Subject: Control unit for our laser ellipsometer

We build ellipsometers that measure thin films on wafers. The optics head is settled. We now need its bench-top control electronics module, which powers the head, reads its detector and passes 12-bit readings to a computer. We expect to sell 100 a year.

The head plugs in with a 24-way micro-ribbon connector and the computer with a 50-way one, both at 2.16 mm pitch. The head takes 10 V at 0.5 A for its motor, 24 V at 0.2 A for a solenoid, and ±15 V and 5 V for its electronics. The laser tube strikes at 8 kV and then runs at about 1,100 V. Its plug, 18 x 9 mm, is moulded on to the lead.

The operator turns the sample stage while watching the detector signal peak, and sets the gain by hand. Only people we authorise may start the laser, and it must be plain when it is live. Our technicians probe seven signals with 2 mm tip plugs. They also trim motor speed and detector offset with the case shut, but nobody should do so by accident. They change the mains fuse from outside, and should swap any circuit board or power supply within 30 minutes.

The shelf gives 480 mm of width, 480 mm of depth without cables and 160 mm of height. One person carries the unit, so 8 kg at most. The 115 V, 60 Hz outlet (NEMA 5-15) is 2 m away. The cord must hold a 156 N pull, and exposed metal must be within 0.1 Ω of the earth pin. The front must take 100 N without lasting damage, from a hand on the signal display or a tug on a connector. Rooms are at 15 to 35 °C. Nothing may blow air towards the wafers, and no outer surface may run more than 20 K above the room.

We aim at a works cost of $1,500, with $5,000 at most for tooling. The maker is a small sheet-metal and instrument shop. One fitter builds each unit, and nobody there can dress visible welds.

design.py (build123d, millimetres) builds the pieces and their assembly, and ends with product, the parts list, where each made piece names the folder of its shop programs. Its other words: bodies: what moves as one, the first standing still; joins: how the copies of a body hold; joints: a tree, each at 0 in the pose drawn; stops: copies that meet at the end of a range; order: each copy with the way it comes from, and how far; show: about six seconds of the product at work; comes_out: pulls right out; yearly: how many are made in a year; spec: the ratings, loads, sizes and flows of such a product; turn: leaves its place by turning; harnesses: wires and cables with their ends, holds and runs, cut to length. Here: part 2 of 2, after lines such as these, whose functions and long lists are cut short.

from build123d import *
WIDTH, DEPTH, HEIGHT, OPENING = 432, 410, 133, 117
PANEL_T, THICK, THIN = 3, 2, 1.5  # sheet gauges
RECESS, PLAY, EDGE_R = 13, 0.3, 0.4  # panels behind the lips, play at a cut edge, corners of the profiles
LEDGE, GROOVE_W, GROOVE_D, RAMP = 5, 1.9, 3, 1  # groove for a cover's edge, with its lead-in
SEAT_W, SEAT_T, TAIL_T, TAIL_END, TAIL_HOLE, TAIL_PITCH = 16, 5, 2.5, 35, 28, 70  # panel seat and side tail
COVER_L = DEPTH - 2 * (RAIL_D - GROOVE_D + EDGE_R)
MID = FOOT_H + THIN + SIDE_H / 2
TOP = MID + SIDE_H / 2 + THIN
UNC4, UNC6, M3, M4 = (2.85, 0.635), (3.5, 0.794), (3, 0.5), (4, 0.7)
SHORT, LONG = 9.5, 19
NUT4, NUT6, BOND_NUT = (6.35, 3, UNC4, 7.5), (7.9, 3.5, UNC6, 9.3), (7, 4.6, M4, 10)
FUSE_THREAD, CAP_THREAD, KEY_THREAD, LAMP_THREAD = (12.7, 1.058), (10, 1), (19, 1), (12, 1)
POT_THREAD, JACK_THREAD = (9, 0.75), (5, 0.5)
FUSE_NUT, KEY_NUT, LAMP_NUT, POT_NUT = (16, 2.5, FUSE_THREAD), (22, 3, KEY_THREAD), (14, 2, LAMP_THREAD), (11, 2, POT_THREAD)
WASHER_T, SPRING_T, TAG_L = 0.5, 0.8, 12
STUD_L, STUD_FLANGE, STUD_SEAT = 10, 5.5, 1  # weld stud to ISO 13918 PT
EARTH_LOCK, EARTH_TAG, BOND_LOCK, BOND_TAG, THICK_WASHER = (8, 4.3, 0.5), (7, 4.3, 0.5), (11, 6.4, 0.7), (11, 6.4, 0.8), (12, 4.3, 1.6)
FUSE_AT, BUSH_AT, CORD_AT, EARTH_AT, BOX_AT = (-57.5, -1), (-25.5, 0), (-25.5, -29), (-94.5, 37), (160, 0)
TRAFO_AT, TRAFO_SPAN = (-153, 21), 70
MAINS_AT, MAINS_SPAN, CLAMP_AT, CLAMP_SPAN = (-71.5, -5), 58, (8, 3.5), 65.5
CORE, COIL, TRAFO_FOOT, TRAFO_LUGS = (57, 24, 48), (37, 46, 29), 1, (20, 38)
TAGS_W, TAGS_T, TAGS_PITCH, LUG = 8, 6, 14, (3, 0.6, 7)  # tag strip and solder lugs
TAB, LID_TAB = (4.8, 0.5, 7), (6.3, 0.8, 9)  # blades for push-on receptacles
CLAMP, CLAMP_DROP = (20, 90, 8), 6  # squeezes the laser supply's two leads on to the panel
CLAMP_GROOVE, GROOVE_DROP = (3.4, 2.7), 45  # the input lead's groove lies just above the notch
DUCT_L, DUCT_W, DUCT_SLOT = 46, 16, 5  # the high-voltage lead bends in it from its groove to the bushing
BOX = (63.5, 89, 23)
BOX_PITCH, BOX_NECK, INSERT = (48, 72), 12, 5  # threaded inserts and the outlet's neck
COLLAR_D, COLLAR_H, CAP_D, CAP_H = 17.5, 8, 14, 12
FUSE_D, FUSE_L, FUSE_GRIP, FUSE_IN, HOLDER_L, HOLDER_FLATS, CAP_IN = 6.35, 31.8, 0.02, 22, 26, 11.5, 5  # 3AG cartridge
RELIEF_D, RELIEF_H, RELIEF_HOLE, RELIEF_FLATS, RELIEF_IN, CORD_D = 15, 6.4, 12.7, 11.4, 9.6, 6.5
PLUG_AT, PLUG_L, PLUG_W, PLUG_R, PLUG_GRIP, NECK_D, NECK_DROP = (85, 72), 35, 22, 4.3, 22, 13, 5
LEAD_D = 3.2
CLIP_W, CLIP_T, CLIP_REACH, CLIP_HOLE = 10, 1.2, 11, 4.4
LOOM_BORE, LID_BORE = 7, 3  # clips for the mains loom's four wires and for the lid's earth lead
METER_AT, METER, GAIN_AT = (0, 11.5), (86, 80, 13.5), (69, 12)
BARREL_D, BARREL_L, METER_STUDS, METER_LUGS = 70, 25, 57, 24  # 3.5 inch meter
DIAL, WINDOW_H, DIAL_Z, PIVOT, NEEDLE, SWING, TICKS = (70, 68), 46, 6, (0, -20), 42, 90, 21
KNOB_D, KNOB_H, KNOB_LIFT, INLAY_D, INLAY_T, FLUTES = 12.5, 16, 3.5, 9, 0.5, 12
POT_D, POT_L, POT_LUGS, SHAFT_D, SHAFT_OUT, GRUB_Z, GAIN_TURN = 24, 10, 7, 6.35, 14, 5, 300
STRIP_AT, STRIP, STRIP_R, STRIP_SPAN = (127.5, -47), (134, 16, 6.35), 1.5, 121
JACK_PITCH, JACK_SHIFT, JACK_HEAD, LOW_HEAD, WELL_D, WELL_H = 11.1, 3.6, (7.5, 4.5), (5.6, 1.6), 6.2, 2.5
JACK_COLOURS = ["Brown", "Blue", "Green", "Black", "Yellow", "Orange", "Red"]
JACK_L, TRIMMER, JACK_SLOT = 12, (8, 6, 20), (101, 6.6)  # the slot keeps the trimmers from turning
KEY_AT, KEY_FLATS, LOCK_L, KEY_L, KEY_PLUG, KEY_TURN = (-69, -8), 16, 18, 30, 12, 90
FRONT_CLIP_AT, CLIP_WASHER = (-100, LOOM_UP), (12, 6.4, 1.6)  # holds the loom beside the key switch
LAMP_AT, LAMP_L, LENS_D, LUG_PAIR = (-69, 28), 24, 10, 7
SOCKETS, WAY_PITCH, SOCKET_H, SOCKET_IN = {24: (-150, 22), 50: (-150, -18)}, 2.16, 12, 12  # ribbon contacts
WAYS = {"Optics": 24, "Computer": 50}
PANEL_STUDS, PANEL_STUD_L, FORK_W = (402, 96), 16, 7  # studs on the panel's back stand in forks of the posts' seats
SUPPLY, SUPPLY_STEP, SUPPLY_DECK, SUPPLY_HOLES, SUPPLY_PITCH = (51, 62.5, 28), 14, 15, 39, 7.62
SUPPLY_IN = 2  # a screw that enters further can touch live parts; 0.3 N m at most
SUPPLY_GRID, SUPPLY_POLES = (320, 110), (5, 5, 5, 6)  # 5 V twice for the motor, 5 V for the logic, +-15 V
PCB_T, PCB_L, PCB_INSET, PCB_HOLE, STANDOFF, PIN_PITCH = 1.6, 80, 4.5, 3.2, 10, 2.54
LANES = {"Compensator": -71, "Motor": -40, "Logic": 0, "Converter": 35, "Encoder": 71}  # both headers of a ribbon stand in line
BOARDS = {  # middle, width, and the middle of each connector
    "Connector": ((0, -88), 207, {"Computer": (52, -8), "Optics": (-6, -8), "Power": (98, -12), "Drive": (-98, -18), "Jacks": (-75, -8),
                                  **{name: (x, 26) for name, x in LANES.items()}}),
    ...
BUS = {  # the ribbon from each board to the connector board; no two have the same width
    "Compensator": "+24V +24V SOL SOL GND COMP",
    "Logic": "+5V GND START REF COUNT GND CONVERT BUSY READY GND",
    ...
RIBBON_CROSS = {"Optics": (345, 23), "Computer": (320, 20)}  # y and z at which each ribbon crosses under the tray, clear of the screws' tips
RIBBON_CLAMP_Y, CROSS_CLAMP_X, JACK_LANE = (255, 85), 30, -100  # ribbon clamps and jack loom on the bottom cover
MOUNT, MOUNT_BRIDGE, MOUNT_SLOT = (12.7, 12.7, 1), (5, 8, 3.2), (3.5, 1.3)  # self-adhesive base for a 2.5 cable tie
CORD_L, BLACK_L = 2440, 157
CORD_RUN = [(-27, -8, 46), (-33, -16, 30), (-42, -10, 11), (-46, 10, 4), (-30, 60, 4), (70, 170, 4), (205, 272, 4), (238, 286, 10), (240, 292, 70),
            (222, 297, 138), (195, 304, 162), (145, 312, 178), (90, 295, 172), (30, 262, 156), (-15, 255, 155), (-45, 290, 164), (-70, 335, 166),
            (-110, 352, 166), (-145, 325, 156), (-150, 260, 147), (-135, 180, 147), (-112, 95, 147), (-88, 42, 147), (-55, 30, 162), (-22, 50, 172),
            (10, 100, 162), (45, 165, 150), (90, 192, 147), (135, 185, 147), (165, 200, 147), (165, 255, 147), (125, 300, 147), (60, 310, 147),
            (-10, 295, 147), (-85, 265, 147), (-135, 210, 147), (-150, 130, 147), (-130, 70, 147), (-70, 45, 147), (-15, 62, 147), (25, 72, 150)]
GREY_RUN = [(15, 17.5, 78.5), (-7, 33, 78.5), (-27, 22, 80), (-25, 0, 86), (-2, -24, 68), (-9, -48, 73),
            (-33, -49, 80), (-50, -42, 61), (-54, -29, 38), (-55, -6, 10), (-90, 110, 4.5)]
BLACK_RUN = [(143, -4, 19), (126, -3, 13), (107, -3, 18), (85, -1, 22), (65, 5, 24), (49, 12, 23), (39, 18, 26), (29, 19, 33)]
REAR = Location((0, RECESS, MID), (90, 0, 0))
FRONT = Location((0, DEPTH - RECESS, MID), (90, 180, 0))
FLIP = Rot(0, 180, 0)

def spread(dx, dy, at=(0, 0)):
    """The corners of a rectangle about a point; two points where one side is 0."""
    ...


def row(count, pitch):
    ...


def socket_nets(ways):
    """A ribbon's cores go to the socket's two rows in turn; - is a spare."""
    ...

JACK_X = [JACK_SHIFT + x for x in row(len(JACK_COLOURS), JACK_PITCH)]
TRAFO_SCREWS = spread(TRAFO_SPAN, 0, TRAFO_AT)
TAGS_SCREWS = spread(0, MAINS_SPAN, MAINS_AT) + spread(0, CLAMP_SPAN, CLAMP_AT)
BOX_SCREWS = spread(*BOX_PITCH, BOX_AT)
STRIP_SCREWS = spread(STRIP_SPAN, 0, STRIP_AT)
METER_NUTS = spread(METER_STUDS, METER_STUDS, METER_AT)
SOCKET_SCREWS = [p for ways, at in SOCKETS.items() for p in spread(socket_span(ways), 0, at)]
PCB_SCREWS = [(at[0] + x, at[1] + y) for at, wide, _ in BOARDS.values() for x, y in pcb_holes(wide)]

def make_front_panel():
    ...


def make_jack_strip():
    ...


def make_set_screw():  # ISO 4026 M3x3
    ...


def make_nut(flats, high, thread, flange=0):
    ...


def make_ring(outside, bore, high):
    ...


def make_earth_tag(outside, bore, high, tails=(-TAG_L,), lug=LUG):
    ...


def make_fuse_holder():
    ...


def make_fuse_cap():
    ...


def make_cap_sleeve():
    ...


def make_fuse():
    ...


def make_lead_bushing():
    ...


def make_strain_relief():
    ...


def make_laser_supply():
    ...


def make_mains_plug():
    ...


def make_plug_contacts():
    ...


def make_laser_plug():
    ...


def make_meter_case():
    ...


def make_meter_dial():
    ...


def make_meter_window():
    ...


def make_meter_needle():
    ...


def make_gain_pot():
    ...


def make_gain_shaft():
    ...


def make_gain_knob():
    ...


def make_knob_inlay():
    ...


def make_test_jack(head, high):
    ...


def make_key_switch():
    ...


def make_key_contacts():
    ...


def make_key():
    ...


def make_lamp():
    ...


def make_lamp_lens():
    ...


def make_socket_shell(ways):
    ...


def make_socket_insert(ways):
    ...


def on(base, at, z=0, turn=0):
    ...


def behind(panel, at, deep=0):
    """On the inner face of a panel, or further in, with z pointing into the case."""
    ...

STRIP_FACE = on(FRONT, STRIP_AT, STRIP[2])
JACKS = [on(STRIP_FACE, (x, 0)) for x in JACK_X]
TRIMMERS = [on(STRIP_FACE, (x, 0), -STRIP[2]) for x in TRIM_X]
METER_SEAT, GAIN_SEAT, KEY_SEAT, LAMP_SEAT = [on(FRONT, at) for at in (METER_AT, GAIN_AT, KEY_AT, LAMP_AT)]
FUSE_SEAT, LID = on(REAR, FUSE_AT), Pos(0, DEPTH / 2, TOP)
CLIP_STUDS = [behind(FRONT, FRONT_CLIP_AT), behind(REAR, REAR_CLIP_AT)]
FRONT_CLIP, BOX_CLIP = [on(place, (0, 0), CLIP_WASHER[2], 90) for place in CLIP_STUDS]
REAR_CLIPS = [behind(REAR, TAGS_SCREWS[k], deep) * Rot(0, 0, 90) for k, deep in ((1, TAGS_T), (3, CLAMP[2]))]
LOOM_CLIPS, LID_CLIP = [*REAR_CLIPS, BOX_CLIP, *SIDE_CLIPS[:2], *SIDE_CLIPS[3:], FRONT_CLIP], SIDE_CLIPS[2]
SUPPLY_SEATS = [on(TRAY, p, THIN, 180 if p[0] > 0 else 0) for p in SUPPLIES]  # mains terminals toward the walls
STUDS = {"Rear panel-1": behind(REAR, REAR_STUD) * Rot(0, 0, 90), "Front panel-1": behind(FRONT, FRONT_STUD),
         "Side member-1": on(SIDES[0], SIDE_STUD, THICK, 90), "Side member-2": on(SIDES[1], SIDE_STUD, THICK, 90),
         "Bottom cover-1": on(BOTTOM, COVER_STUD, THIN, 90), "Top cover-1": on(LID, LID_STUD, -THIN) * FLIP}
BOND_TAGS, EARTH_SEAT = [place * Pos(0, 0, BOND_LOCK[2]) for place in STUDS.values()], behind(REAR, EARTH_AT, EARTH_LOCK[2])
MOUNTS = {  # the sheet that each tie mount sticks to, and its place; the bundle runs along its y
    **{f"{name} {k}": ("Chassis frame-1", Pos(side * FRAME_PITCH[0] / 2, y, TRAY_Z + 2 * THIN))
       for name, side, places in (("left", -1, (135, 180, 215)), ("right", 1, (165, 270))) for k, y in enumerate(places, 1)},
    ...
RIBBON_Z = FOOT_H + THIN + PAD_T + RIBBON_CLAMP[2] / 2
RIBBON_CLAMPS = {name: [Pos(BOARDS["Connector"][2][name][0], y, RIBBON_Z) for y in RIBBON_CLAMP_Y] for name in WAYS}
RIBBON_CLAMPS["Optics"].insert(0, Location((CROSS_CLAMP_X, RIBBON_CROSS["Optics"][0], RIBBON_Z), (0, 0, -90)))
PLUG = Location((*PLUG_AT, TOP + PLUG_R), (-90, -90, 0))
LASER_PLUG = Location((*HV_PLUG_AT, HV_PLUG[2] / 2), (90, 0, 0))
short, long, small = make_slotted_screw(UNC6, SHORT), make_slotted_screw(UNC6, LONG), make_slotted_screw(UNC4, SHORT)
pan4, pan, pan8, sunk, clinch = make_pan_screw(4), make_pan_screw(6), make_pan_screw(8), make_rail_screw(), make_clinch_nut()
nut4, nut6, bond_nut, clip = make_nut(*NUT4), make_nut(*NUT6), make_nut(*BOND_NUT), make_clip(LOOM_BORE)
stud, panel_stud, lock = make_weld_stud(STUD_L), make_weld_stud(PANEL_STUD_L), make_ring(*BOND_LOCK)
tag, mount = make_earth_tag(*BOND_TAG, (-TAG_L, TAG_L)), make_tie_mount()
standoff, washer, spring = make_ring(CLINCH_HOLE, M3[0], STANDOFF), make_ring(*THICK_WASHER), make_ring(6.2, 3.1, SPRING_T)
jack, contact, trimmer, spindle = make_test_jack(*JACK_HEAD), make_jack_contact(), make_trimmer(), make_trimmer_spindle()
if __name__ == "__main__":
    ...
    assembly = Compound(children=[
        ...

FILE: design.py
        *[behind(REAR, p, TRAFO_FOOT) * nut6 for p in TRAFO_SCREWS],  # Rear nut
        *[place * Pos(0, 0, 2 * CLIP_T) * nut6 for place in REAR_CLIPS],  # Rear nut
        *[behind(REAR, TAGS_SCREWS[k], deep) * nut6 for k, deep in ((0, TAGS_T), (2, CLAMP[2]))],  # Rear nut
        on(REAR, EARTH_AT) * short,  # Earth stud-1
        behind(REAR, EARTH_AT) * make_ring(*EARTH_LOCK),  # Toothed washer-1
        EARTH_SEAT * make_earth_tag(*EARTH_TAG),  # Earth tag-1
        EARTH_SEAT * Pos(0, 0, EARTH_TAG[2]) * nut6,  # Earth nut-1
        *[place * stud for place in STUDS.values()],  # Bonding stud
        *[place * lock for place in STUDS.values()],  # Bonding lock washer
        *[place * tag for place in BOND_TAGS[:-1]],  # Bonding tag
        BOND_TAGS[-1] * make_earth_tag(*BOND_TAG, lug=LID_TAB),  # Lid earth tab-1
        *[place * Pos(0, 0, BOND_TAG[2]) * washer for place in BOND_TAGS],  # Bonding washer
        *[place * Pos(0, 0, BOND_TAG[2] + THICK_WASHER[2]) * bond_nut for place in BOND_TAGS],  # Bonding nut
        FUSE_SEAT * make_fuse_holder(),  # Fuse holder-1
        behind(REAR, FUSE_AT) * make_nut(*FUSE_NUT),  # Holder nut-1
        on(REAR, FUSE_AT, COLLAR_H) * make_fuse_cap(),  # Fuse cap-1
        on(REAR, FUSE_AT, COLLAR_H) * make_cap_sleeve(),  # Cap sleeve-1
        on(REAR, FUSE_AT, -FUSE_IN) * make_fuse(),  # Fuse-1
        on(REAR, BUSH_AT) * make_lead_bushing(),  # Lead bushing-1
        on(REAR, CORD_AT) * make_strain_relief(),  # Strain relief-1
        on(REAR, BOX_AT) * make_laser_supply(),  # Laser supply-1
        *[behind(REAR, p) * spring for p in BOX_SCREWS],  # Box washer
        *[behind(REAR, p, SPRING_T) * pan8 for p in BOX_SCREWS],  # Box screw
        PLUG * make_mains_plug(),  # Mains plug-1
        PLUG * make_plug_contacts(),  # Plug contacts-1
        LASER_PLUG * make_laser_plug(),  # Laser plug-1

        FRONT * make_front_panel(),  # Front panel-1
        *[behind(FRONT, p) * panel_stud for p in spread(*PANEL_STUDS)],  # Panel stud
        *[place * panel_stud for place in CLIP_STUDS],  # Panel stud
        *[behind(FRONT, p, SEAT_T) * washer for p in spread(*PANEL_STUDS)],  # Panel washer
        *[behind(FRONT, p, SEAT_T + THICK_WASHER[2]) * bond_nut for p in spread(*PANEL_STUDS)],  # Panel nut
        *[place * Pos(0, 0, 2 * CLIP_T) * bond_nut for place in (FRONT_CLIP, BOX_CLIP)],  # Panel nut
        *[place * make_ring(*CLIP_WASHER) for place in CLIP_STUDS],  # Clip washer
        METER_SEAT * make_meter_case(),  # Meter-1
        on(FRONT, METER_AT, DIAL_Z) * make_meter_dial(),  # Meter dial-1
        METER_SEAT * make_meter_window(),  # Meter window-1
        on(METER_SEAT, PIVOT, 0, SWING / 2) * make_meter_needle(),  # Meter needle-1
        *[behind(FRONT, p) * nut4 for p in METER_NUTS + SOCKET_SCREWS],  # Small nut
        GAIN_SEAT * make_gain_pot(),  # Gain potentiometer-1
        GAIN_SEAT * make_gain_shaft(),  # Gain shaft-1
        behind(FRONT, GAIN_AT) * make_ring(14, POT_THREAD[0] + PLAY, WASHER_T),  # Gain washer-1
        GAIN_SEAT * make_nut(*POT_NUT),  # Gain nut-1
        on(FRONT, GAIN_AT, KNOB_LIFT) * make_gain_knob(),  # Gain knob-1
        on(FRONT, GAIN_AT, KNOB_LIFT + KNOB_H) * make_knob_inlay(),  # Knob inlay-1
        GAIN_SEAT * Location((0, SHAFT_D / 2 + 3, KNOB_LIFT + GRUB_Z), (-90, 0, 0)) * make_set_screw(),  # Set screw-1
        STRIP_FACE * make_jack_strip(),  # Jack strip-1
        *[on(FRONT, p, STRIP[2]) * long for p in STRIP_SCREWS],  # Strip screw
        *[behind(FRONT, p) * nut6 for p in STRIP_SCREWS],  # Strip nut
        JACKS[0] * jack,  # Brown jack-1
        JACKS[1] * jack,  # Blue jack-1
        JACKS[2] * jack,  # Green jack-1
        JACKS[3] * jack,  # Black jack-1
        JACKS[4] * make_test_jack(*LOW_HEAD),  # Yellow jack-1
        JACKS[5] * jack,  # Orange jack-1
        JACKS[6] * jack,  # Red jack-1
        *[place * contact for place in JACKS],  # Jack contact
        *[place * trimmer for place in TRIMMERS],  # Trimmer
        *[place * spindle for place in TRIMMERS],  # Trimmer spindle
        KEY_SEAT * make_key_switch(),  # Key switch-1
        KEY_SEAT * make_key_contacts(),  # Key switch block-1
        KEY_SEAT * make_key(),  # Key-1
        behind(FRONT, KEY_AT) * make_nut(*KEY_NUT),  # Key nut-1
        LAMP_SEAT * make_lamp(),  # Lamp-1
        LAMP_SEAT * make_lamp_lens(),  # Lamp lens-1
        behind(FRONT, LAMP_AT) * make_nut(*LAMP_NUT),  # Lamp nut-1
        on(FRONT, SOCKETS[24]) * make_socket_shell(24),  # Optics shell-1
        on(FRONT, SOCKETS[24]) * make_socket_insert(24),  # Optics socket-1
        on(FRONT, SOCKETS[50]) * make_socket_shell(50),  # Computer shell-1
        on(FRONT, SOCKETS[50]) * make_socket_insert(50),  # Computer socket-1
        *[on(FRONT, p, 1) * small for p in SOCKET_SCREWS],  # Socket screw
    ])


# Wiring. Routes are in the product's frame, and a number in a run is the free length to its next hold or end; inside the case
ABOVE, BELOW, FORE, AFT, LEFT, RIGHT = (0, 0, 1), (0, 0, -1), (0, 1, 0), (0, -1, 0), (-1, 0, 0), (1, 0, 0)
CHASSIS_BUILT, FRONT_BUILT, REAR_UNITS_ON, REAR_BUILT = "Supply screw-1", "Strip nut-1", "Transformer screw-1", "Panel nut-6"  # steps that the wiring follows
FRAME_BUILT, CHASSIS_IN, REAR_ON, CLIPS_ON = "Panel nut-4", "Tray screw-1", "Corner screw-1", "Panel nut-5"
COLOURS = {"L": "black", "L_FUSED": "black", "L_ON": "brown", "N": "white", "PE": "green-yellow", "PE>GND": "green", "AC": "blue", "AC2": "blue",
           "GND": "black", "+5V_IN": "red", "+5V_MID": "grey", "+10V_IN": "orange", "+15V": "yellow", "-15V": "violet"}
MAINS_AMPS, SIGNAL_AMPS = 0.75, 0.01
CORE_AMPS = {"+24V": 0.1, "SOL": 0.1, "+10V": 0.25, "MOTOR": 0.5, "+5V": 0.1, "+15V": 0.1, "-15V": 0.05, "GND": 0.2}  # at most, in a ribbon's core


def end(copy, by, place, **more):
    """Wires leave along the place's z, and its pins count along its x."""
    return {"on": copy, "by": by, "at": place.position, "out": place.z_axis.direction, "row": place.x_axis.direction, **more}


def soldered(copy, seat, at, z, turn=0, **more):
    return end(copy, "solder", on(seat, at, z + LUG[2], turn), **more)


def earth_lug(k, side, z=0, **more):
    return soldered(f"Bonding tag-{k}", BOND_TAGS[k - 1], (0, side * TAG_L), z, **more)


def fuse_lug(side):
    return soldered("Fuse holder-1", FUSE_SEAT * FLIP, (0, side * LUG_PAIR / 2), HOLDER_L)


def strip_lug(k, **more):
    return soldered("Mains terminal strip-1", behind(REAR, MAINS_AT), (0, k * TAGS_PITCH), TAGS_T, **more)


def winding(side):
    return soldered("Transformer-1", behind(REAR, TRAFO_AT), (0, side * TRAFO_LUGS[1] / 2), (CORE[2] + COIL[2]) / 2, pitch=TRAFO_LUGS[0])


def blades(copy, seat, deep):
    """Fully insulated receptacles."""
    return end(copy, "spade 4.8", on(seat * FLIP, (0, 0), deep + TAB[2], 90), pitch=LUG_PAIR)


def screwed(k, poles, by="fork M3"):
    """Insulated crimp terminals under the named screws of a supply."""
    names = ["L", "N", "PE", "minus", *["common"] * (SUPPLY_POLES[k] - 5), "plus"]
    pins = {name: on(SUPPLY_SEATS[k], (x, (SUPPLY_STEP - SUPPLY[1]) / 2), SUPPLY_DECK + THICK).position
            for name, x in zip(names, row(len(names), SUPPLY_PITCH)) if name in poles.split()}
    return {"on": f"Power supply-{k + 1}" if k < 3 else "Dual power supply-1", "by": by, "at": sum(pins.values(), Vector()) / len(pins),
            "out": -SUPPLY_SEATS[k].y_axis.direction, "row": ABOVE, "pins": pins}


def header(board, ref, **more):
    return {"board": f"{board} board-1", "ref": ref, **more}


def clipped(copy, place, bore, after):
    return {"by": copy, "at": (place * Pos(CLIP_REACH, 0, CLIP_T + bore / 2)).position, "along": place.y_axis.direction, "after": after}


def tied(bundles, **more):
    """A cable tie on each named mount, round a bundle of that diameter."""
    return {name: {"tie": f"Tie mount-{k}", "at": (place * Pos(0, 0, MOUNT_BRIDGE[2] + bundles[name] / 2)).position,
                   "along": place.y_axis.direction, **more} for k, (name, (_, place)) in enumerate(MOUNTS.items(), 1) if name in bundles}


def clamped(x, z):
    return {"by": "Lead clamp-1", "at": behind(REAR, (x, z), CLAMP_GROOVE[1] / 2).position, "along": RIGHT, "after": REAR_BUILT}


def branch(at, along):
    return {"at": at, "along": along}


def later(step, ends):
    return {name: {**each, "after": step} for name, each in ends.items()}


def run(*via, **more):
    """Bent by hand along its points."""
    return {"via": via, "dressed": True, **more}


def wires(size, net, amps, *pins):
    """A wire from each pin to the next."""
    return [[net, a, b, f"{size} {COLOURS[net]}", amps] for a, b in zip(pins, pins[1:])]


def mains(net, *pins):
    # UL 1015 wire. Live and neutral solder joints are hooked and get heat-shrink
    # Two wires at a screw have a ring each, back to back; at a blade, a piggyback receptacle
    return wires("AWG18 600 V", net, 0 if net == "PE" else MAINS_AMPS, *pins)


def mains_cord():
    """Live goes to the fuse holder's end contact. Earth has a stud to itself, and the most slack."""
    cores = (("L", "fuse", MAINS_AMPS), ("N", "neutral", MAINS_AMPS), ("PE", "earth", 0))
    return {"name": "Mains cord", "after": REAR_UNITS_ON,
            "ends": {"plug": end("Mains plug-1", "mould", on(PLUG, (0, -NECK_DROP), PLUG_L), after="Mains plug-1"),
                     "jacket": {"by": "strip", "at": (-37, 47, 49.5), "along": (-4, 5, 0)},
                     **later(REAR_BUILT, {"fuse": fuse_lug(-1), "neutral": strip_lug(-1),
                                          "earth": soldered("Earth tag-1", EARTH_SEAT, (0, -TAG_L), -2, out=BELOW)})},
            "holds": {"relief": {"by": "Strain relief-1", "at": on(REAR, CORD_AT).position, "along": FORE, "after": "Strain relief-1"}},
            "runs": [["relief", CORD_L, *CORD_RUN, "plug"], ["relief", 37, "jacket"],
                     run("jacket", 59, (-53, 66, 52), (-57.5, 62, 74), "fuse"),
                     run("jacket", 59, (-47, 59, 50), (-71.5, 48, 55), "neutral"),
                     run("jacket", 124, (-45, 56, 48), (-66, 50, 40), (-85, 36, 42), (-97, 26, 62), (-95, 22, 88), "earth")],
            "cables": [{"kind": "grey 3x0.82 SVT mains cord", "d": CORD_D, "from": "plug", "to": "jacket",
                        "cores": [[net, str(k), str(k), COLOURS[net], amps] for k, (net, _, amps) in enumerate(cores, 1)]}],
            "wires": [[net, f"jacket.{k}", f"{to}.1", f"AWG18 {COLOURS[net]}", amps] for k, (net, to, amps) in enumerate(cores, 1)]}


def mains_loom():
    """Fused live runs along the right wall to the key, and comes back switched, from load to load. Each supply has its own earth wire."""
    walls = {"left rear": (3, 1), "left front": (3, -1), "right rear": (4, -1), "right front": (4, 1)}
    return {"name": "Mains loom", "after": REAR_BUILT,
            "ends": {"strip": strip_lug(0, turn=90, pitch=TAGS_PITCH), "primary": winding(1), "rear": earth_lug(1, -1),
                     **later(CLIPS_ON, {
                         **{name: screwed(k, "L N PE", "ring M3") for k, name in enumerate(("motor low", "motor high", "logic", "dual"))},
                         **{name: earth_lug(*lug, -2, out=ABOVE, row=FORE) for name, lug in walls.items()}, "front": earth_lug(2, 1),
                         "key": blades("Key switch block-1", KEY_SEAT, KEY_L), "lamp": blades("Lamp-1", LAMP_SEAT, LAMP_L)}),
                     "lid": end("Lid earth tab-1", "spade 6.3", on(BOND_TAGS[5], (0, -TAG_L), LID_TAB[2]))},
            "holds": {**{f"clip {k}": clipped(f"Cable clip-{k}", place, LOOM_BORE, CLIPS_ON if k > 3 else REAR_BUILT) for k, place in enumerate(LOOM_CLIPS, 1)},
                      "lid clip": clipped("Lid lead clip-1", LID_CLIP, LID_BORE, CLIPS_ON),
                      "a": branch((30, 28, 125.5), RIGHT), "b": branch((205, 222, 124.5), FORE), "c": branch((205, 296, 124.5), FORE),
                      "d": branch((84, 372, 124), AFT), "e": branch((84, 342, 120), AFT),
                      "f": branch((-89, 32, 114), (-1, 1, 0)), "g": branch((-118, 72, 124), (-1, 2, 0)),
                      "h": branch((-204, 78, 124.5), FORE), "i": branch((-205, 118, 124.5), FORE), "j": branch((-205, 182, 124.5), FORE)},
            "runs": [run("clip 1", 81, "clip 2", 22, "a", 130, "clip 3", 100, (190, 28, 124.5), (201, 55, 123), "clip 8", 110, "clip 7", 17, "b", 74, "c",
                         19, "clip 6", 147, (200, 350, 122), (180, 372, 124), (130, 386, 124.5), "clip 9", 28, (84, 387, 124), "d", 30, "e", cover="ties"),
                     run("a", 64, (44, 30, 125), (56, 46, 116), (56, 40, 100.5), "rear"),
                     run("b", 126, (202, 236, 120), (197, 230, 80), (180, 216, 50), "logic"), run("b", 54, (204, 248, 118), "right rear"),
                     run("c", 52, (204, 272, 118), "right front"), run("c", 114, (198, 305, 116), (196, 318, 85), (184, 324, 52), "dual"),
                     run("d", 62, (88, 360, 120), (99, 360, 96), "front"),
                     run("e", 49, (80, 328, 114), (69, 333, 107), "lamp"), run("e", 78, (85, 326, 108), (74, 324, 80), "key"),
                     run("clip 1", 19, "f", 51, (-104, 47, 117), "g", 118, (-135, 96, 131), (-165, 80, 131), (-192, 60, 127), "h", 17, "clip 4",
                         23, "i", 64, "j", 23, "clip 5", cover="ties"),
                     run("f", 80, (-97, 42, 110), (-86, 54, 88), (-73, 54, 75), "strip"), run("g", 72, (-132, 96, 120), (-151, 90, 118.5), "primary"),
                     run("h", 126, (-202, 64, 114), (-198, 70, 80), (-180, 82, 50), "motor low"),
                     run("i", 49, (-204, 138, 118), "left rear"), run("j", 49, (-204, 162, 118), "left front"),
                     run("clip 5", 125, (-203, 222, 115), (-200, 205, 85), (-182, 195, 52), "motor high"), run("clip 5", 110, "lid clip"),
                     ["lid clip", 200, (-195, 355, 118), (-155, 365, 108), (-122, 342, 100), (-135, 316, 96), "lid"]],  # slack for a hand under the lid
            "wires": [*mains("L_FUSED", "strip.3", "key.1"),
                      *mains("L_ON", "lamp.1", "key.2", "dual.L", "logic.L", "strip.2", "primary.1", "motor low.L", "motor high.L"),
                      *mains("N", "lamp.2", "dual.N", "logic.N", "strip.1", "primary.2", "motor low.N", "motor high.N"),
                      *mains("PE", "logic.PE", "right rear.1", "rear.1", "left rear.1", "motor low.PE"),
                      *mains("PE", "dual.PE", "right front.1", "front.1"), *mains("PE", "motor high.PE", "left front.1", "lid.1")]}


def links():
    return [{"name": "Fuse link", "after": REAR_BUILT, "ends": {"fuse": fuse_lug(1), "strip": strip_lug(1)},
             "runs": [run("fuse", 54, (-57.5, 60, 82), (-70, 60, 94), (-71.5, 42, 88), "strip")], "wires": mains("L_FUSED", "fuse.1", "strip.1")},
            {"name": "Bottom earth", "after": REAR_ON, "ends": {"rear": earth_lug(1, 1), "bottom": earth_lug(5, 1)},
             "runs": [run("rear", 95, (83, 40, 97), (96, 46, 70), (107, 41, 40), "bottom")], "wires": mains("PE", "rear.1", "bottom.1")}]


def laser_lead():
    """The screened output lead runs unbroken from the potting to its plug, which passes the panel before the split bushing goes on."""
    return {"name": "Laser lead", "after": REAR_UNITS_ON,
            "ends": {"supply": end("Laser supply-1", "lead", behind(REAR, BOX_AT, BOX_NECK - PANEL_T)),
                     "plug": end("Laser plug-1", "mould", LASER_PLUG, after="Laser plug-1")},
            "holds": {**tied({"output": LEAD_D}), "clamp": clamped(BUSH_AT[0] + DUCT_L + CLAMP[0] / 2, BUSH_AT[1])},
            "runs": [run("supply", 120, (160, 58, MID), (120, 56, MID), (100, 21, MID), "output", 50, "clamp", 398, *GREY_RUN, "plug")],
            "cables": [{"kind": "grey coax, 15 kV", "d": LEAD_D, "from": "supply", "to": "plug",
                        "cores": [["HV", "1", "1", "white", 0.006], ["HV_RETURN", "2", "2", "screen", 0.006]]}]}


def left_loom():
    """Two 5 V supplies in series feed the motor; the 24 V winding feeds the compensator board, and that the laser supply."""
    return {"name": "Left loom", "after": REAR_UNITS_ON,
            "ends": {"supply": {"on": "Laser supply-1", "by": "lead", "at": (148, -3, MID - BOX[1] / 2), "out": BELOW}, "secondary": winding(-1),
                     **later(REAR_ON, {"motor low": screwed(0, "minus plus"), "motor high": screwed(1, "minus plus"), "drive": header("Connector", "J10"),
                                       "ac": header("Compensator", "J2"), "laser": header("Compensator", "J3")})},
            "holds": {**tied({"left 1": 5.7, "left 2": 5.7, "left 3": 4.9, "input": LEAD_D}, after=REAR_ON),
                      "clamp": clamped(CLAMP_AT[0], CLAMP_AT[1] - GROOVE_DROP), "pair": branch((-148, 86, 77), (1, 2, -1))},
            "runs": [["supply", BLACK_L, *BLACK_RUN, "clamp", 76, (-18, 22, 33), (-38, 35, 22), "input"],
                     run("input", 162, (-100, 38, 22), (-122, 48, 48), (-123, 85, 50), (-123, 118, 36), "left 1", 45, "left 2", 35, "left 3"),
                     run("motor low", 72, (-145, 96, 44), (-132, 96, 40), (-125, 115, 36), "left 1"),
                     run("motor high", 56, (-144, 205, 43), (-130, 195, 38), "left 2"),
                     run("drive", 54, (-121, 103, 53), (-124, 118, 40), "left 1"),
                     run("secondary", 25, "pair"), run("pair", 74, (-130, 104, 58), (-125, 118, 40), "left 1", cover="twisted"),
                     run("left 3", 91, (-120, 240, 48), (-106, 260, 62), (-88, 262, 60), "ac", cover="twisted"),
                     run("left 3", 146, (-124, 240, 36), (-118, 268, 66), (-88, 272, 72), (-59, 272, 59), "laser")],
            "wires": [*wires("AWG20", "GND", 0.5, "motor low.minus", "drive.2"), *wires("AWG20", "+5V_MID", 0.5, "motor low.plus", "motor high.minus"),
                      *wires("AWG20", "+10V_IN", 0.5, "motor high.plus", "drive.1"),
                      *wires("AWG20", "AC", 1.25, "secondary.1", "ac.1"), *wires("AWG20", "AC2", 1.25, "secondary.2", "ac.2")],
            "cables": [{"kind": "2x0.25 cable", "d": LEAD_D, "from": "supply", "to": "laser",
                        "cores": [["+24V", "1", "1", "red", 0.35], ["GND", "2", "2", "black", 0.35]]}]}


def right_loom():
    """+5 V and +-15 V, and the one wire that earths the circuits' 0 V."""
    poles = (("PE>GND", 0, "bottom.1"), ("GND", 0.3, "logic.minus"), ("+5V_IN", 0.3, "logic.plus"),
             ("-15V", 0.1, "dual.minus"), ("GND", 0.2, "dual.common"), ("+15V", 0.2, "dual.plus"))
    return {"name": "Right loom", "after": CHASSIS_BUILT,
            "ends": {"logic": screwed(2, "minus plus"), "dual": screwed(3, "minus common plus"), "power": header("Connector", "J1"),
                     "bottom": earth_lug(5, -1, after=CHASSIS_IN)},
            "holds": tied({"right 1": 4.7, "right 2": 3.7}),
            "runs": [run("dual", 76, (144, 314, 44), (131, 313, 41), (124, 292, 35), "right 2", 105, "right 1",
                         88, (123.5, 145, 34.5), (127, 122, 58), (128, 105, 58), "power", cover="ties"),
                     run("logic", 72, (145, 204, 44), (132, 204, 41), (125, 185, 36), "right 1"),
                     run("power", 99, (128, 101, 56), (134, 75, 52), (132, 46, 44), "bottom")],
            "wires": [wire for k, pole in enumerate(poles, 1) for wire in wires("AWG20", *pole, f"power.{k}")]}


def ribbon(name, nets, after, start, finish, via, holds=()):
    cores = [[net, str(k), str(k), "grey" if k > 1 else "red", CORE_AMPS.get(net, SIGNAL_AMPS)] for k, net in enumerate(nets.split(), 1) if net != "-"]
    return {"name": f"{name} ribbon", "after": after, "ends": {"a": start, "b": finish}, "holds": dict(holds), "runs": [run("a", *via, "b")],
            "cables": [{"kind": f"ribbon {len(nets.split())}-way", "from": "a", "to": "b", "cores": cores}]}

def board_ribbons():
    """Each arches from the connector board to its own; those to the front row pass over the middle row."""
    for k, (name, nets) in enumerate(BUS.items(), 5):
        x = LANES[name]
        via = [130, (x, 165, 80), (x, 200, 86), (x, 240, 80)] if name in ("Motor", "Converter") else [33, (x, 154, 72), (x, 162, 72)]
        yield ribbon(name, nets, CHASSIS_BUILT, header("Connector", f"J{k}", exit=FORE), header(name, "J1", exit=AFT), via)


def socket_ribbons():
    """Each runs down the front panel, is folded twice under the tray, and comes up round the tray's rear flange."""
    for name, ref in (("Computer", "J2"), ("Optics", "J3")):
        ways, x, (y, z) = WAYS[name], BOARDS["Connector"][2][name][0], RIBBON_CROSS[name]
        at = behind(FRONT, SOCKETS[ways], 7).position - (0, 0, SOCKET_H / 2)
        socket = {"on": f"{name} shell-1", "drawn": f"{name} socket-1", "by": f"IDC {ways}", "at": at, "out": BELOW, "row": RIGHT}
        holds = {f"clamp {k}": {"by": f"{name} ribbon clamp-{k}", "at": place.position, "along": place.y_axis.direction, "row": place.x_axis.direction}
                 for k, place in enumerate(RIBBON_CLAMPS[name], 1)}
        via = {"Computer": [265, (at.X, at.Y, z), (at.X, y, z), (x, y, z), "clamp 1", 170, "clamp 2"],
               "Optics": [228, (at.X, 380, 72), (at.X, 380, z), (at.X, y, z), (60, y, z), "clamp 1", 127, (x, y, RIBBON_Z), "clamp 2", 170, "clamp 3"]}[name]
        yield ribbon(name, socket_nets(ways), FRAME_BUILT, socket, header("Connector", ref, exit=AFT, after=CHASSIS_IN),
                     [*via, 127, (x, 55, RIBBON_Z), (x, 55, 67)], holds)


def jack_loom():
    """The detector's lead is screened against the pulses beside it; its screen brings 0 V to the black jack."""
    tails = {"TACH": 50, "START": 45, "READY": 45, "GND": 50, "COUNT": 55, "REF": 60, "DET": 70}
    screened = {"DET": "jacket.1", "GND": "jacket.2"}
    return {"name": "Jack loom", "after": FRONT_BUILT,
            "ends": {**{net: soldered(f"Jack contact-{k}", place * FLIP, (0, 0), JACK_L) for k, (net, place) in enumerate(zip(tails, JACKS), 1)},
                     "jacket": {"by": "strip", "at": (-115, 345, 22), "along": AFT}, "plug": header("Connector", "J4", after=CHASSIS_IN)},
            "holds": tied({f"jacks {k}": 4.8 for k in (1, 2, 3)}, after=FRAME_BUILT),
            "runs": [*[["jacket", tail, net] for net, tail in tails.items()],
                     run("jacket", 45, "jacks 1", 105, "jacks 2", 105, "jacks 3",
                         184, (JACK_LANE, 52, 20), (-104, 52, 52), (-104, 90, 98), (-75, 109, 98), "plug", cover="ties")],
            "cables": [{"kind": "1x0.22 screened cable", "d": 2.5, "from": "plug", "to": "jacket",
                        "cores": [["DET", "7", "1", "red", SIGNAL_AMPS], ["GND", "4", "2", "screen", SIGNAL_AMPS]]}],
            "wires": [[net, screened.get(net, f"plug.{k}"), f"{net}.1", f"AWG24 {colour.lower()}", SIGNAL_AMPS]
                      for k, (net, colour) in enumerate(zip(tails, JACK_COLOURS), 1)]}


def control_lead(name, part, board, ref, cores, *via, **cover):
    return {"name": f"{name} lead", "after": FRONT_BUILT, "ends": {"part": part, "plug": header(board, ref, after=CHASSIS_IN)},
            "holds": tied({name.lower(): 3}), "runs": [{"via": ["part", *via, "plug"], **cover}],
            "wires": [[net, f"part.{k}", f"plug.{k}", f"AWG24 {colour}", SIGNAL_AMPS] for k, (net, colour) in enumerate(cores.items(), 1)]}


def control_leads():
    """Pin 1 takes the meter's minus or a control's anticlockwise end."""
    offset, speed = [soldered(f"Trimmer-{k}", place * FLIP, (0, 0), TRIMMER[2], 180, pitch=PIN_PITCH) for k, place in enumerate(TRIMMERS, 1)]
    meter = soldered("Meter-1", METER_SEAT * FLIP, (0, 0), BARREL_L, 180, pitch=METER_LUGS)
    gain = soldered("Gain potentiometer-1", behind(FRONT, GAIN_AT, WASHER_T), (0, -POT_LUGS), POT_L, 180, pitch=POT_LUGS)
    return [control_lead("Meter", meter, "Converter", "J3", {"GND": "black", "METER": "red"}, 75, (4, 335, 96), (16, 325, 88)),
            control_lead("Gain", gain, "Converter", "J2", {"GND": "black", "WIPER": "white", "DET": "red"},
                         125, (-62, 348, 86), (-25, 330, 94), (-2, 327, 88), cover="twisted"),
            control_lead("Offset", offset, "Converter", "J4", {"-15V": "violet", "TRIM": "white", "+15V": "yellow"},
                         70, (-80, 360, 35), (-66, 366, 40), (-52, 385, 42), "offset", 135, (-5, 378, 43), (25, 352, 62), (33, 336, 80), cover="twisted"),
            control_lead("Speed", speed, "Motor", "J2", {"SLOW": "blue", "SET": "white", "FAST": "orange"},
                         72, (-172, 360, 38), (-162, 366, 50), (-148, 385, 58), "speed", 110, (-105, 378, 62), (-88, 350, 80), (-82, 332, 84), cover="twisted")]


# Product
def made(name, material, finish):
    return {name: {"folder": name.lower().replace(" ", "_"), "material": material, "finish": finish}}


def unit(name, material, finish, grams, *threads):
    return {"bought": name, "material": material, "finish": finish, "grams": grams, "threads": threads}


def thread(male, size, z0, z1, at=(0, 0)):
    return {"male": male, "d": size[0], "pitch": size[1], "from": [*at, z0], "to": [*at, z1]}


def nut_unit(name, size, grams):
    return unit(name, "steel", "nickel", grams, thread(False, size[2], 0, size[1]))


def copies(name, last, first=1):
    return [f"{name}-{k}" for k in range(first, last + 1)]


def put(way, *steps, travel=60):
    """Steps that come from one side, each a copy or a list of copies."""
    return [{"put": [step] if isinstance(step, str) else step, "from": way, "travel": travel} for step in steps]


def group(name, first, *steps):
    return {"group": name, "steps": [{"put": [first]}, *steps]}


def hinge(name, place, span, holds):
    return {"name": name, "type": "hinge", "on": "case", "moves": name, "at": place.position, "axis": -place.z_axis.direction, "range": span, "holds_by": holds}


def bond(sheet, inside):
    k = list(STUDS).index(sheet) + 1
    tag = "Lid earth tab-1" if sheet == "Top cover-1" else f"Bonding tag-{k}"
    return put(inside, f"Bonding stud-{k}", f"Bonding lock washer-{k}", tag, f"Bonding washer-{k}", f"Bonding nut-{k}")


def mounts(sheet):
    return [f"Tie mount-{k}" for k, (under, _) in enumerate(MOUNTS.values(), 1) if under == sheet]


def side_group(k, outside, inside):
    pair = (2 * k - 1, 2 * k)
    return [*[group(f"hanger {n}", f"Hanger-{n}", *put(inside, f"Hanger nut-{n}"), *put(BELOW, f"Tray nut-{n}")) for n in pair],
            group(f"side {k}", f"Side member-{k}", *bond(f"Side member-{k}", inside), *put(ABOVE, [f"Cover nut-{n}" for n in pair]),
                  *put(inside, [f"Skirt nut-{n}" for n in pair], *[f"@hanger {n}" for n in pair]), *put(AFT, f"Rear post-{k}"), *put(FORE, f"Front post-{k}"),
                  *put(outside, [f"Hanger screw-{n}" for n in pair], copies("Side screw", 4 * k, 4 * k - 3)),
                  *put(inside, copies("Side nut", 4 * k, 4 * k - 3)))]


SHEET, PLATE, PROFILE, SILVER, BLACK = "aluminium 5052-H32", "aluminium 6061-T6", "aluminium 6063-T6", "anodised aluminium", "#2c2c2e paint"
METER_UNIT, POT_UNIT = "moving-coil panel meter 3.5 inch, 0 to 10 V, 10k", "rotary potentiometer 10k linear, M9 bush, 1/4 shaft"
KNOB_UNIT, JACK_UNIT = "fluted control knob 12.5 x 16 with inlay", "test jack M5 x 0.5 for 2 mm tip plugs"
TRIM_UNIT, KEY_UNIT = "panel trimmer potentiometer 10k, cermet, 15 turns", "key switch 19 mm, off-on with detents, 250 V 4 A, 4.8 blades"
LAMP_UNIT, FUSE_UNIT = "neon indicator lamp 12 mm, 115 V 0.2 W, yellow, 4.8 blades", "panel fuse holder 3AG, 250 V, sprung contact and screw cap"
PLUG_UNIT = "mains plug NEMA 5-15P on grey cord SVT 18/3, cut to 2.6 m"
JACK_PAINTS = ["#5a3a32", "#3565b5", "#35584e", "#262626", "#d9b41e", "#e2531c", "#ad1f28"]
SUPPLY_THREADS = [thread(False, M3, 0, SUPPLY_IN, p) for p in spread(0, SUPPLY_HOLES)]
CLAMP_PADS = {f"{name} ribbon clamp-{k + 1}": f"{name} clamp pad-{k + 1}" for name, places in RIBBON_CLAMPS.items() for k in range(len(places))}

product = {
    "name": "Ellipsometer control module",
    "yearly": 100,
    "pieces": {
        **made("Cross rail", PROFILE, SILVER), **made("Rear post", PROFILE, SILVER), **made("Front post", PROFILE, SILVER),
        **made("Side member", SHEET, SILVER), **made("Top cover", SHEET, BLACK), **made("Bottom cover", SHEET, BLACK),
        **made("Rear panel", PLATE, SILVER), **made("Front panel", PLATE, SILVER), **made("Jack strip", PLATE, SILVER),
        **made("Hanger", SHEET, "aluminium"), **made("Chassis tray", SHEET, "aluminium"), **made("Chassis frame", SHEET, "aluminium"),
        **made("Lead clamp", "PA12", "black plastic"),
        **{f"{name} board": {"folder": f"{name.lower()}_board", "material": "FR4", "finish": "green"} for name in BOARDS},
        **{f"{name} screw": {"bought": "ISO7045 M3x6"} for name in ("Cover", "Skirt", "Hanger", "Tray", "Frame", "Board")},
        **{f"{name} nut": {"bought": "CLINCH M3"} for name in ("Cover", "Skirt", "Foot", "Hanger", "Tray", "Frame")},
        "Foot screw": {"bought": "ISO7045 M3x8"}, "Box screw": {"bought": "ISO7045 M3x8"}, "Supply screw": {"bought": "ISO7045 M3x4"},
        "Clip washer": {"bought": "ISO7089 M6"},
        "Rail screw": {"bought": "ISO10642 M3x12"}, "Set screw": {"bought": "ISO4026 M3x3"}, "Standoff": {"bought": "STANDOFF M3x10"},
        **{name: unit("slotted pan screw 6-32 x 3/8", "steel", "nickel", 1.2, thread(True, UNC6, 0, -SHORT))
           for name in ("Side screw", "Clip screw", "Corner screw", "Transformer screw", "Earth stud")},
        **{name: unit("slotted pan screw 6-32 x 3/4", "steel", "nickel", 1.8, thread(True, UNC6, 0, -LONG)) for name in ("Rear screw", "Strip screw")},
        "Socket screw": unit("slotted pan screw 4-40 x 3/8", "steel", "nickel", 0.7, thread(True, UNC4, 0, -SHORT)),
        **{f"{name} nut": nut_unit("hexagon nut 6-32 with captive toothed washer", NUT6, 1.2) for name in ("Side", "Clip", "Rear", "Earth", "Strip")},
        "Small nut": nut_unit("hexagon nut 4-40 with captive toothed washer", NUT4, 0.7), "Holder nut": nut_unit("panel nut 1/2-24", FUSE_NUT, 2),
        "Gain nut": nut_unit("panel nut M9x0.75", POT_NUT, 0.6), "Key nut": nut_unit("panel nut M19x1", KEY_NUT, 3.3),
        "Lamp nut": nut_unit("panel nut M12x1", LAMP_NUT, 1),
        **{f"{name} nut": nut_unit("serrated flange nut M4", BOND_NUT, 1.5) for name in ("Bonding", "Panel")},  # 0.8 N m on the aluminium studs
        **{f"{name} washer": unit("thick washer M4, DIN 7349", "steel", "zinc steel", 1.2) for name in ("Bonding", "Panel")},
        "Panel stud": unit("weld stud M4 x 16, ISO 13918 PT, AlMg3", "aluminium", "aluminium", 0.55, thread(True, M4, 2 * STUD_SEAT, PANEL_STUD_L)),
        "Bonding stud": unit("weld stud M4 x 10, ISO 13918 PT, AlMg3", "aluminium", "aluminium", 0.35, thread(True, M4, 2 * STUD_SEAT, STUD_L)),
        "Toothed washer": unit("toothed lock washer M4", "steel", "zinc steel", 0.2), "Gain washer": unit("toothed lock washer M9", "steel", "zinc steel", 0.3),
        **{f"{name} washer": unit("spring lock washer M3, DIN 127 B", "steel", "zinc steel", 0.1) for name in ("Supply", "Box")},
        "Bonding lock washer": unit("toothed lock washer M6, DIN 6797 A", "steel", "zinc steel", 0.3),
        "Earth tag": unit("long solder tag M4", "brass", "tin", 0.4), "Bonding tag": unit("double-ended solder tag M6", "brass", "tin", 2.2),
        "Lid earth tab": unit("stud-mount blade 6.3 x 0.8, M6, bent up", "brass", "tin", 1.6),
        "Foot": unit("rubber foot 34 x 20 x 13.5 with moulded-in washer", "rubber", "black rubber", 10),  # the screw bears on that washer, which is left out
        "Power supply": unit("enclosed power supply 115 V to 5 V, 15 W", "aluminium", "aluminium", 130, *SUPPLY_THREADS),
        "Dual power supply": unit("enclosed power supply 115 V to +-15 V, 10 W", "aluminium", "aluminium", 130, *SUPPLY_THREADS),
        "Transformer": unit("transformer 115 V to 24 V, 30 VA, with thermal fuse", "steel", "dark grey paint", 520),
        "Laser supply": unit("potted helium-neon laser power supply 24 V 8 W", "epoxy", "black plastic", 230,
                             *[thread(False, M3, 0, INSERT, p) for p in spread(*BOX_PITCH)]),
        "Mains terminal strip": unit("solder terminal strip, 3 poles, 300 V", "bakelite", "brown plastic", 6),
        "Fuse holder": unit(FUSE_UNIT, "bakelite", "#55514e plastic", 10, thread(True, FUSE_THREAD, 0, -HOLDER_L),
                            thread(False, CAP_THREAD, COLLAR_H, COLLAR_H - CAP_IN - 1)),
        "Fuse cap": unit(FUSE_UNIT, "bakelite", "black plastic", 2.5),
        "Cap sleeve": unit(FUSE_UNIT, "brass", "brass", 4, thread(True, CAP_THREAD, 0, -CAP_IN)),
        "Fuse": unit("fuse 3AG 6.35 x 31.8, 0.75 A slow-blow", "glass", "clear", 2),  # its ends are plated brass ferrules
        "Cable clip": unit("nylon P-clip 7 mm, 10 wide", "pa6", "black plastic", 0.7),
        "Lid lead clip": unit("nylon P-clip 3 mm, 10 wide", "pa6", "black plastic", 0.5),
        "Tie mount": unit("self-adhesive cable tie mount 12.7 x 12.7", "pa6", "white plastic", 0.3),
        **{f"{name} {part}": unit(f"self-adhesive latching flat cable clamp, {ways} ways", material, "white plastic", ways * grams)
           for name, ways in WAYS.items() for part, material, grams in (("ribbon clamp", "pa6", 0.05), ("clamp pad", "foam", 0.01))},
        "Lead bushing": unit("split snap bushing for a 19 hole", "pa6", "black plastic", 1.5),
        "Strain relief": unit("strain relief bushing to UL 635, hole 12.7 x 11.4, panel 3, round cord 6.5, pull 156 N", "pa6", "black plastic", 1.7),
        "Mains plug": unit(PLUG_UNIT, "pvc", "#b4b4b2 plastic", 20), "Plug contacts": unit(PLUG_UNIT, "brass", "brass", 5),
        "Laser plug": unit("shrouded two-pole laser plug, moulded on 3.2 coaxial lead rated 15 kV", "pa6", "white plastic", 6),
        "Meter": unit(METER_UNIT, "bakelite", "black plastic", 160, *[thread(True, UNC4, 0, -SHORT, p) for p in spread(METER_STUDS, METER_STUDS)]),
        "Meter dial": unit(METER_UNIT, "aluminium", "white paint", 10), "Meter window": unit(METER_UNIT, "acrylic", "clear", 9),
        "Meter needle": unit(METER_UNIT, "aluminium", "black paint", 0.1),
        "Gain potentiometer": unit(POT_UNIT, "steel", "zinc steel", 20, thread(True, POT_THREAD, -PANEL_T, KNOB_LIFT - 0.5)),
        "Gain shaft": unit(POT_UNIT, "aluminium", "aluminium", 2),
        "Gain knob": unit(KNOB_UNIT, "bakelite", "black plastic", 3,
                          {"male": False, "d": M3[0], "pitch": M3[1], "from": [0, SHAFT_D / 2, GRUB_Z], "to": [0, KNOB_D / 2, GRUB_Z]}),
        "Knob inlay": unit(KNOB_UNIT, "aluminium", "aluminium", 0.1),
        **{f"{name} jack": unit(JACK_UNIT, "pa6", f"{paint} plastic", 0.4, thread(True, JACK_THREAD, 0, -JACK_L))
           for name, paint in zip(JACK_COLOURS, JACK_PAINTS)},
        "Jack contact": unit(JACK_UNIT, "brass", "nickel", 0.8),
        "Trimmer": unit(TRIM_UNIT, "pa6", "dark grey plastic", 2, thread(True, JACK_THREAD, 0, STRIP[2] - WELL_H)),
        "Trimmer spindle": unit(TRIM_UNIT, "brass", "nickel", 0.3),
        "Key switch": unit(KEY_UNIT, "zinc", "chrome", 24, thread(True, KEY_THREAD, 0, -LOCK_L)),
        "Key switch block": unit(KEY_UNIT, "pa6", "black plastic", 4), "Key": unit(KEY_UNIT, "brass", "nickel", 20),
        "Lamp": unit(LAMP_UNIT, "pa6", "black plastic", 4, thread(True, LAMP_THREAD, 0, -LAMP_L)), "Lamp lens": unit(LAMP_UNIT, "pc", "yellow plastic", 0.4),
        **{f"{name} {part}": unit(f"micro-ribbon panel socket for flat cable, {ways} ways, wire latches", material, finish, ways / 4)
           for name, ways in WAYS.items() for part, material, finish in (("shell", "steel", "nickel"), ("socket", "pbt", "blue plastic"))},
    },
    "bodies": {"case": [], "key": ["Key-1"], "gain": ["Gain shaft-1", "Gain knob-1", "Knob inlay-1", "Set screw-1"], "needle": ["Meter needle-1"],
               "offset": ["Trimmer spindle-1"], "speed": ["Trimmer spindle-2"], "fuse cap": ["Fuse cap-1", "Cap sleeve-1", "Fuse-1"]},
    "joins": [
        # Self-clinching nuts and standoffs: the sheet flows into a groove under their knurl
        *[[f"{name} nut-{k}", sheet, "press"] for k in range(1, 5) for name, sheet in (
            ("Cover", f"Side member-{(k + 1) // 2}"), ("Skirt", f"Side member-{(k + 1) // 2}"), ("Foot", "Bottom cover-1"),
            ("Hanger", f"Hanger-{k}"), ("Tray", f"Hanger-{k}"), ("Frame", "Chassis tray-1"))],
        *[[name, "Chassis frame-1", "press"] for name in copies("Standoff", len(PCB_SCREWS))],
        *[[f"Bonding stud-{k}", sheet, "weld"] for k, sheet in enumerate(STUDS, 1)],  # by capacitor discharge, before the coat
        *[[name, "Front panel-1", "weld"] for name in copies("Panel stud", 5)], ["Panel stud-6", "Rear panel-1", "weld"],
        # Tie mounts and ribbon clamps come backed with acrylic foam tape; the sheet is degreased first
        *[[f"Tie mount-{k}", sheet, "glue"] for k, (sheet, _) in enumerate(MOUNTS.values(), 1)],
        *[[pad, other, "glue"] for clamp, pad in CLAMP_PADS.items() for other in (clamp, "Bottom cover-1")],
        ["Lead bushing-1", "Rear panel-1", "snap"], ["Strain relief-1", "Rear panel-1", "snap"],
        ["Fuse-1", "Cap sleeve-1", "press"],  # a spring grip that lets go by hand
        ["Meter dial-1", "Meter-1", "glue"], ["Meter window-1", "Meter-1", "glue"],
        ["Mains plug-1", "Top cover-1", "rests"],
    ],
    "joints": [
        hinge("key", KEY_SEAT, [0, KEY_TURN], ["Key-1", "Key switch-1"]),  # key and barrel are one piece; the key pulls out when off
        hinge("gain", GAIN_SEAT, [0, GAIN_TURN], ["Gain shaft-1", "Gain potentiometer-1"]),  # friction and stops are the potentiometer's own
        hinge("needle", on(METER_SEAT, PIVOT), [0, SWING], "load"),  # the coil's current against hairsprings
        *[hinge(name, TRIMMERS[k - 1], [-2700, 2700], [f"Trimmer spindle-{k}", f"Trimmer-{k}"]) for k, name in ((1, "offset"), (2, "speed"))],
        {"name": "fuse cap", "type": "screw", "on": "case", "moves": "fuse cap", "at": FUSE_SEAT.position, "axis": AFT,
         "pitch": CAP_THREAD[1], "range": [0, 360 * CAP_IN / CAP_THREAD[1]], "comes_out": True},
    ],
    "stops": [{"joint": "fuse cap", "at": 0, "between": ["Fuse cap-1", "Fuse holder-1"]}],
    "harnesses": [mains_cord(), mains_loom(), *links(), laser_lead(), left_loom(), right_loom(),
                  *board_ribbons(), *socket_ribbons(), jack_loom(), *control_leads()],
    "order": [
        group("boards", "Chassis frame-1", *put(BELOW, copies("Standoff", len(PCB_SCREWS))),
              *put(ABOVE, [f"{name} board-1" for name in BOARDS], copies("Board screw", len(PCB_SCREWS)))),
        group("chassis", "Chassis tray-1", *put(BELOW, copies("Frame nut", 4)),
              *put(ABOVE, "@boards", copies("Frame screw", 4), copies("Power supply", 3) + ["Dual power supply-1"], mounts("Chassis frame-1")),
              *put(BELOW, copies("Supply washer", 8), copies("Supply screw", 8))),
        group("jacks", "Jack strip-1", *put(AFT, *[[f"Trimmer-{k}", f"Trimmer spindle-{k}"] for k in (1, 2)]),
              *put(FORE, *[[f"{name} jack-1", f"Jack contact-{k}"] for k, name in enumerate(JACK_COLOURS, 1)])),
        group("front", "Front panel-1", *put(AFT, copies("Panel stud", 5)), *bond("Front panel-1", AFT),
              *put(AFT, mounts("Front panel-1"), "Gain washer-1", ["Gain potentiometer-1", "Gain shaft-1"]),
              *put(FORE, "Gain nut-1", ["Gain knob-1", "Knob inlay-1"]), *put(ABOVE, "Set screw-1"),
              *put(FORE, "@jacks", copies("Strip screw", 2), ["Meter-1", "Meter dial-1", "Meter window-1", "Meter needle-1"], ["Key switch-1", "Key switch block-1", "Key-1"],
                   ["Lamp-1", "Lamp lens-1"], ["Optics shell-1", "Optics socket-1"], ["Computer shell-1", "Computer socket-1"], copies("Socket screw", 4)),
              *put(AFT, copies("Small nut", 8), ["Key nut-1", "Lamp nut-1"], copies("Strip nut", 2))),
        # Cord and laser leads are threaded first, and bushings and clamp close round them; the last steps only lay their plugs down
        group("rear", "Rear panel-1", *put(FORE, "Panel stud-6"), *bond("Rear panel-1", FORE), *put(FORE, mounts("Rear panel-1")),
              *put(AFT, ["Earth stud-1", "Fuse holder-1", "Laser supply-1"]),
              *put(FORE, "Toothed washer-1", "Earth tag-1", "Earth nut-1", "Holder nut-1", copies("Box washer", 4), copies("Box screw", 4), "Transformer-1"),
              *put(AFT, copies("Transformer screw", 2), ["Lead bushing-1", "Strain relief-1"]),
              *put(FORE, ["Mains terminal strip-1", "Lead clamp-1"]), *put(AFT, copies("Rear screw", 4)),
              *put(FORE, "Clip washer-2", copies("Cable clip", 3), copies("Rear nut", 6), "Panel nut-6")),
        group("fuse", "Fuse-1", *put(AFT, ["Fuse cap-1", "Cap sleeve-1"])),
        group("lid", "Top cover-1", *bond("Top cover-1", BELOW), *put(AFT, "Cross rail-4")),
        *side_group(1, LEFT, RIGHT), *side_group(2, RIGHT, LEFT),
        {"put": ["Bottom cover-1"]}, *bond("Bottom cover-1", ABOVE), *put(ABOVE, copies("Foot nut", 4)), *put(BELOW, copies("Foot", 4), copies("Foot screw", 4)),
        *put(ABOVE, mounts("Bottom cover-1"), [*CLAMP_PADS.values(), *CLAMP_PADS]),
        *put(AFT, "Cross rail-1"), *put(FORE, "Cross rail-2"), *put(LEFT, "@side 1", ["Rail screw-1", "Rail screw-3"]),
        *put(RIGHT, "@front", "@side 2", ["Rail screw-5", "Rail screw-7"]), *put(BELOW, copies("Cover screw", 4)),
        *put(ABOVE, "Cross rail-3"), *put(LEFT, "Rail screw-4"), *put(RIGHT, "Rail screw-6"),
        *[{"put": copies(name, k + 1, k), "path": [(0, -25, 0), (inward, 0, 0), (0, 0, HEIGHT)]}
          for k, inward in ((1, -25), (3, 25)) for name in ("Panel washer", "Panel nut")],
        *put(ABOVE, "@chassis", copies("Tray screw", 4), travel=HEIGHT),
        *put(AFT, "@rear", copies("Corner screw", 4), "@fuse", travel=100),
        # The mains loom comes with the rear panel; its clips are closed round it along the walls, and it is connected, earth first
        *put(LEFT, copies("Clip screw", 3)), *put(RIGHT, [*copies("Cable clip", 5, 4), "Lid lead clip-1"], copies("Clip nut", 3)),
        *put(RIGHT, copies("Clip screw", 6, 4)), *put(LEFT, copies("Cable clip", 8, 6), copies("Clip nut", 6, 4)),
        *put(AFT, "Clip washer-1", "Cable clip-9", "Panel nut-5"),
        # The lid's front edge goes into its groove; then its rear is lowered with the rail on it
        {"put": ["@lid"], "turn": {"at": (0, (DEPTH + COVER_L) / 2, TOP - THIN), "axis": LEFT, "angle": 1}, "path": [(0, -GROOVE_D, 0), (0, 0, HEIGHT)]},
        *put(LEFT, "Rail screw-2", copies("Skirt screw", 2)), *put(RIGHT, "Rail screw-8", copies("Skirt screw", 4, 3)),
        *put(ABOVE, ["Mains plug-1", "Plug contacts-1"]), *put(AFT, "Laser plug-1", travel=DEPTH),
    ],
    "show": [{"move": {"key": KEY_TURN}, "seconds": 1}, {"light": True, "seconds": 1},
             {"move": {"gain": 270, "needle": 85}, "seconds": 2.5}, {"move": {"gain": 210, "needle": 66}, "seconds": 1.5}],
    "spec": {"volts": 115, "watts": 35, "grams": 6800, "size": [WIDTH, None, None], "range_c": [15, 35], "vacuum": [], "wetted": [], "meets": [],
             "mates": [["Plug contacts-1", "NEMA 5-15P"], ["Optics socket-1", "micro-ribbon 24"], ["Computer socket-1", "micro-ribbon 50"],
                       ["Laser plug-1", "two-pole laser socket"], *[[name, "2 mm tip plug"] for name in copies("Jack contact", len(JACK_X))]],
             "loads": [{"on": "Strain relief-1", "newtons": 156, "way": AFT}, {"on": "Computer shell-1", "newtons": 100, "way": FORE},
                       {"on": "Meter-1", "newtons": 100, "way": AFT}]},
}
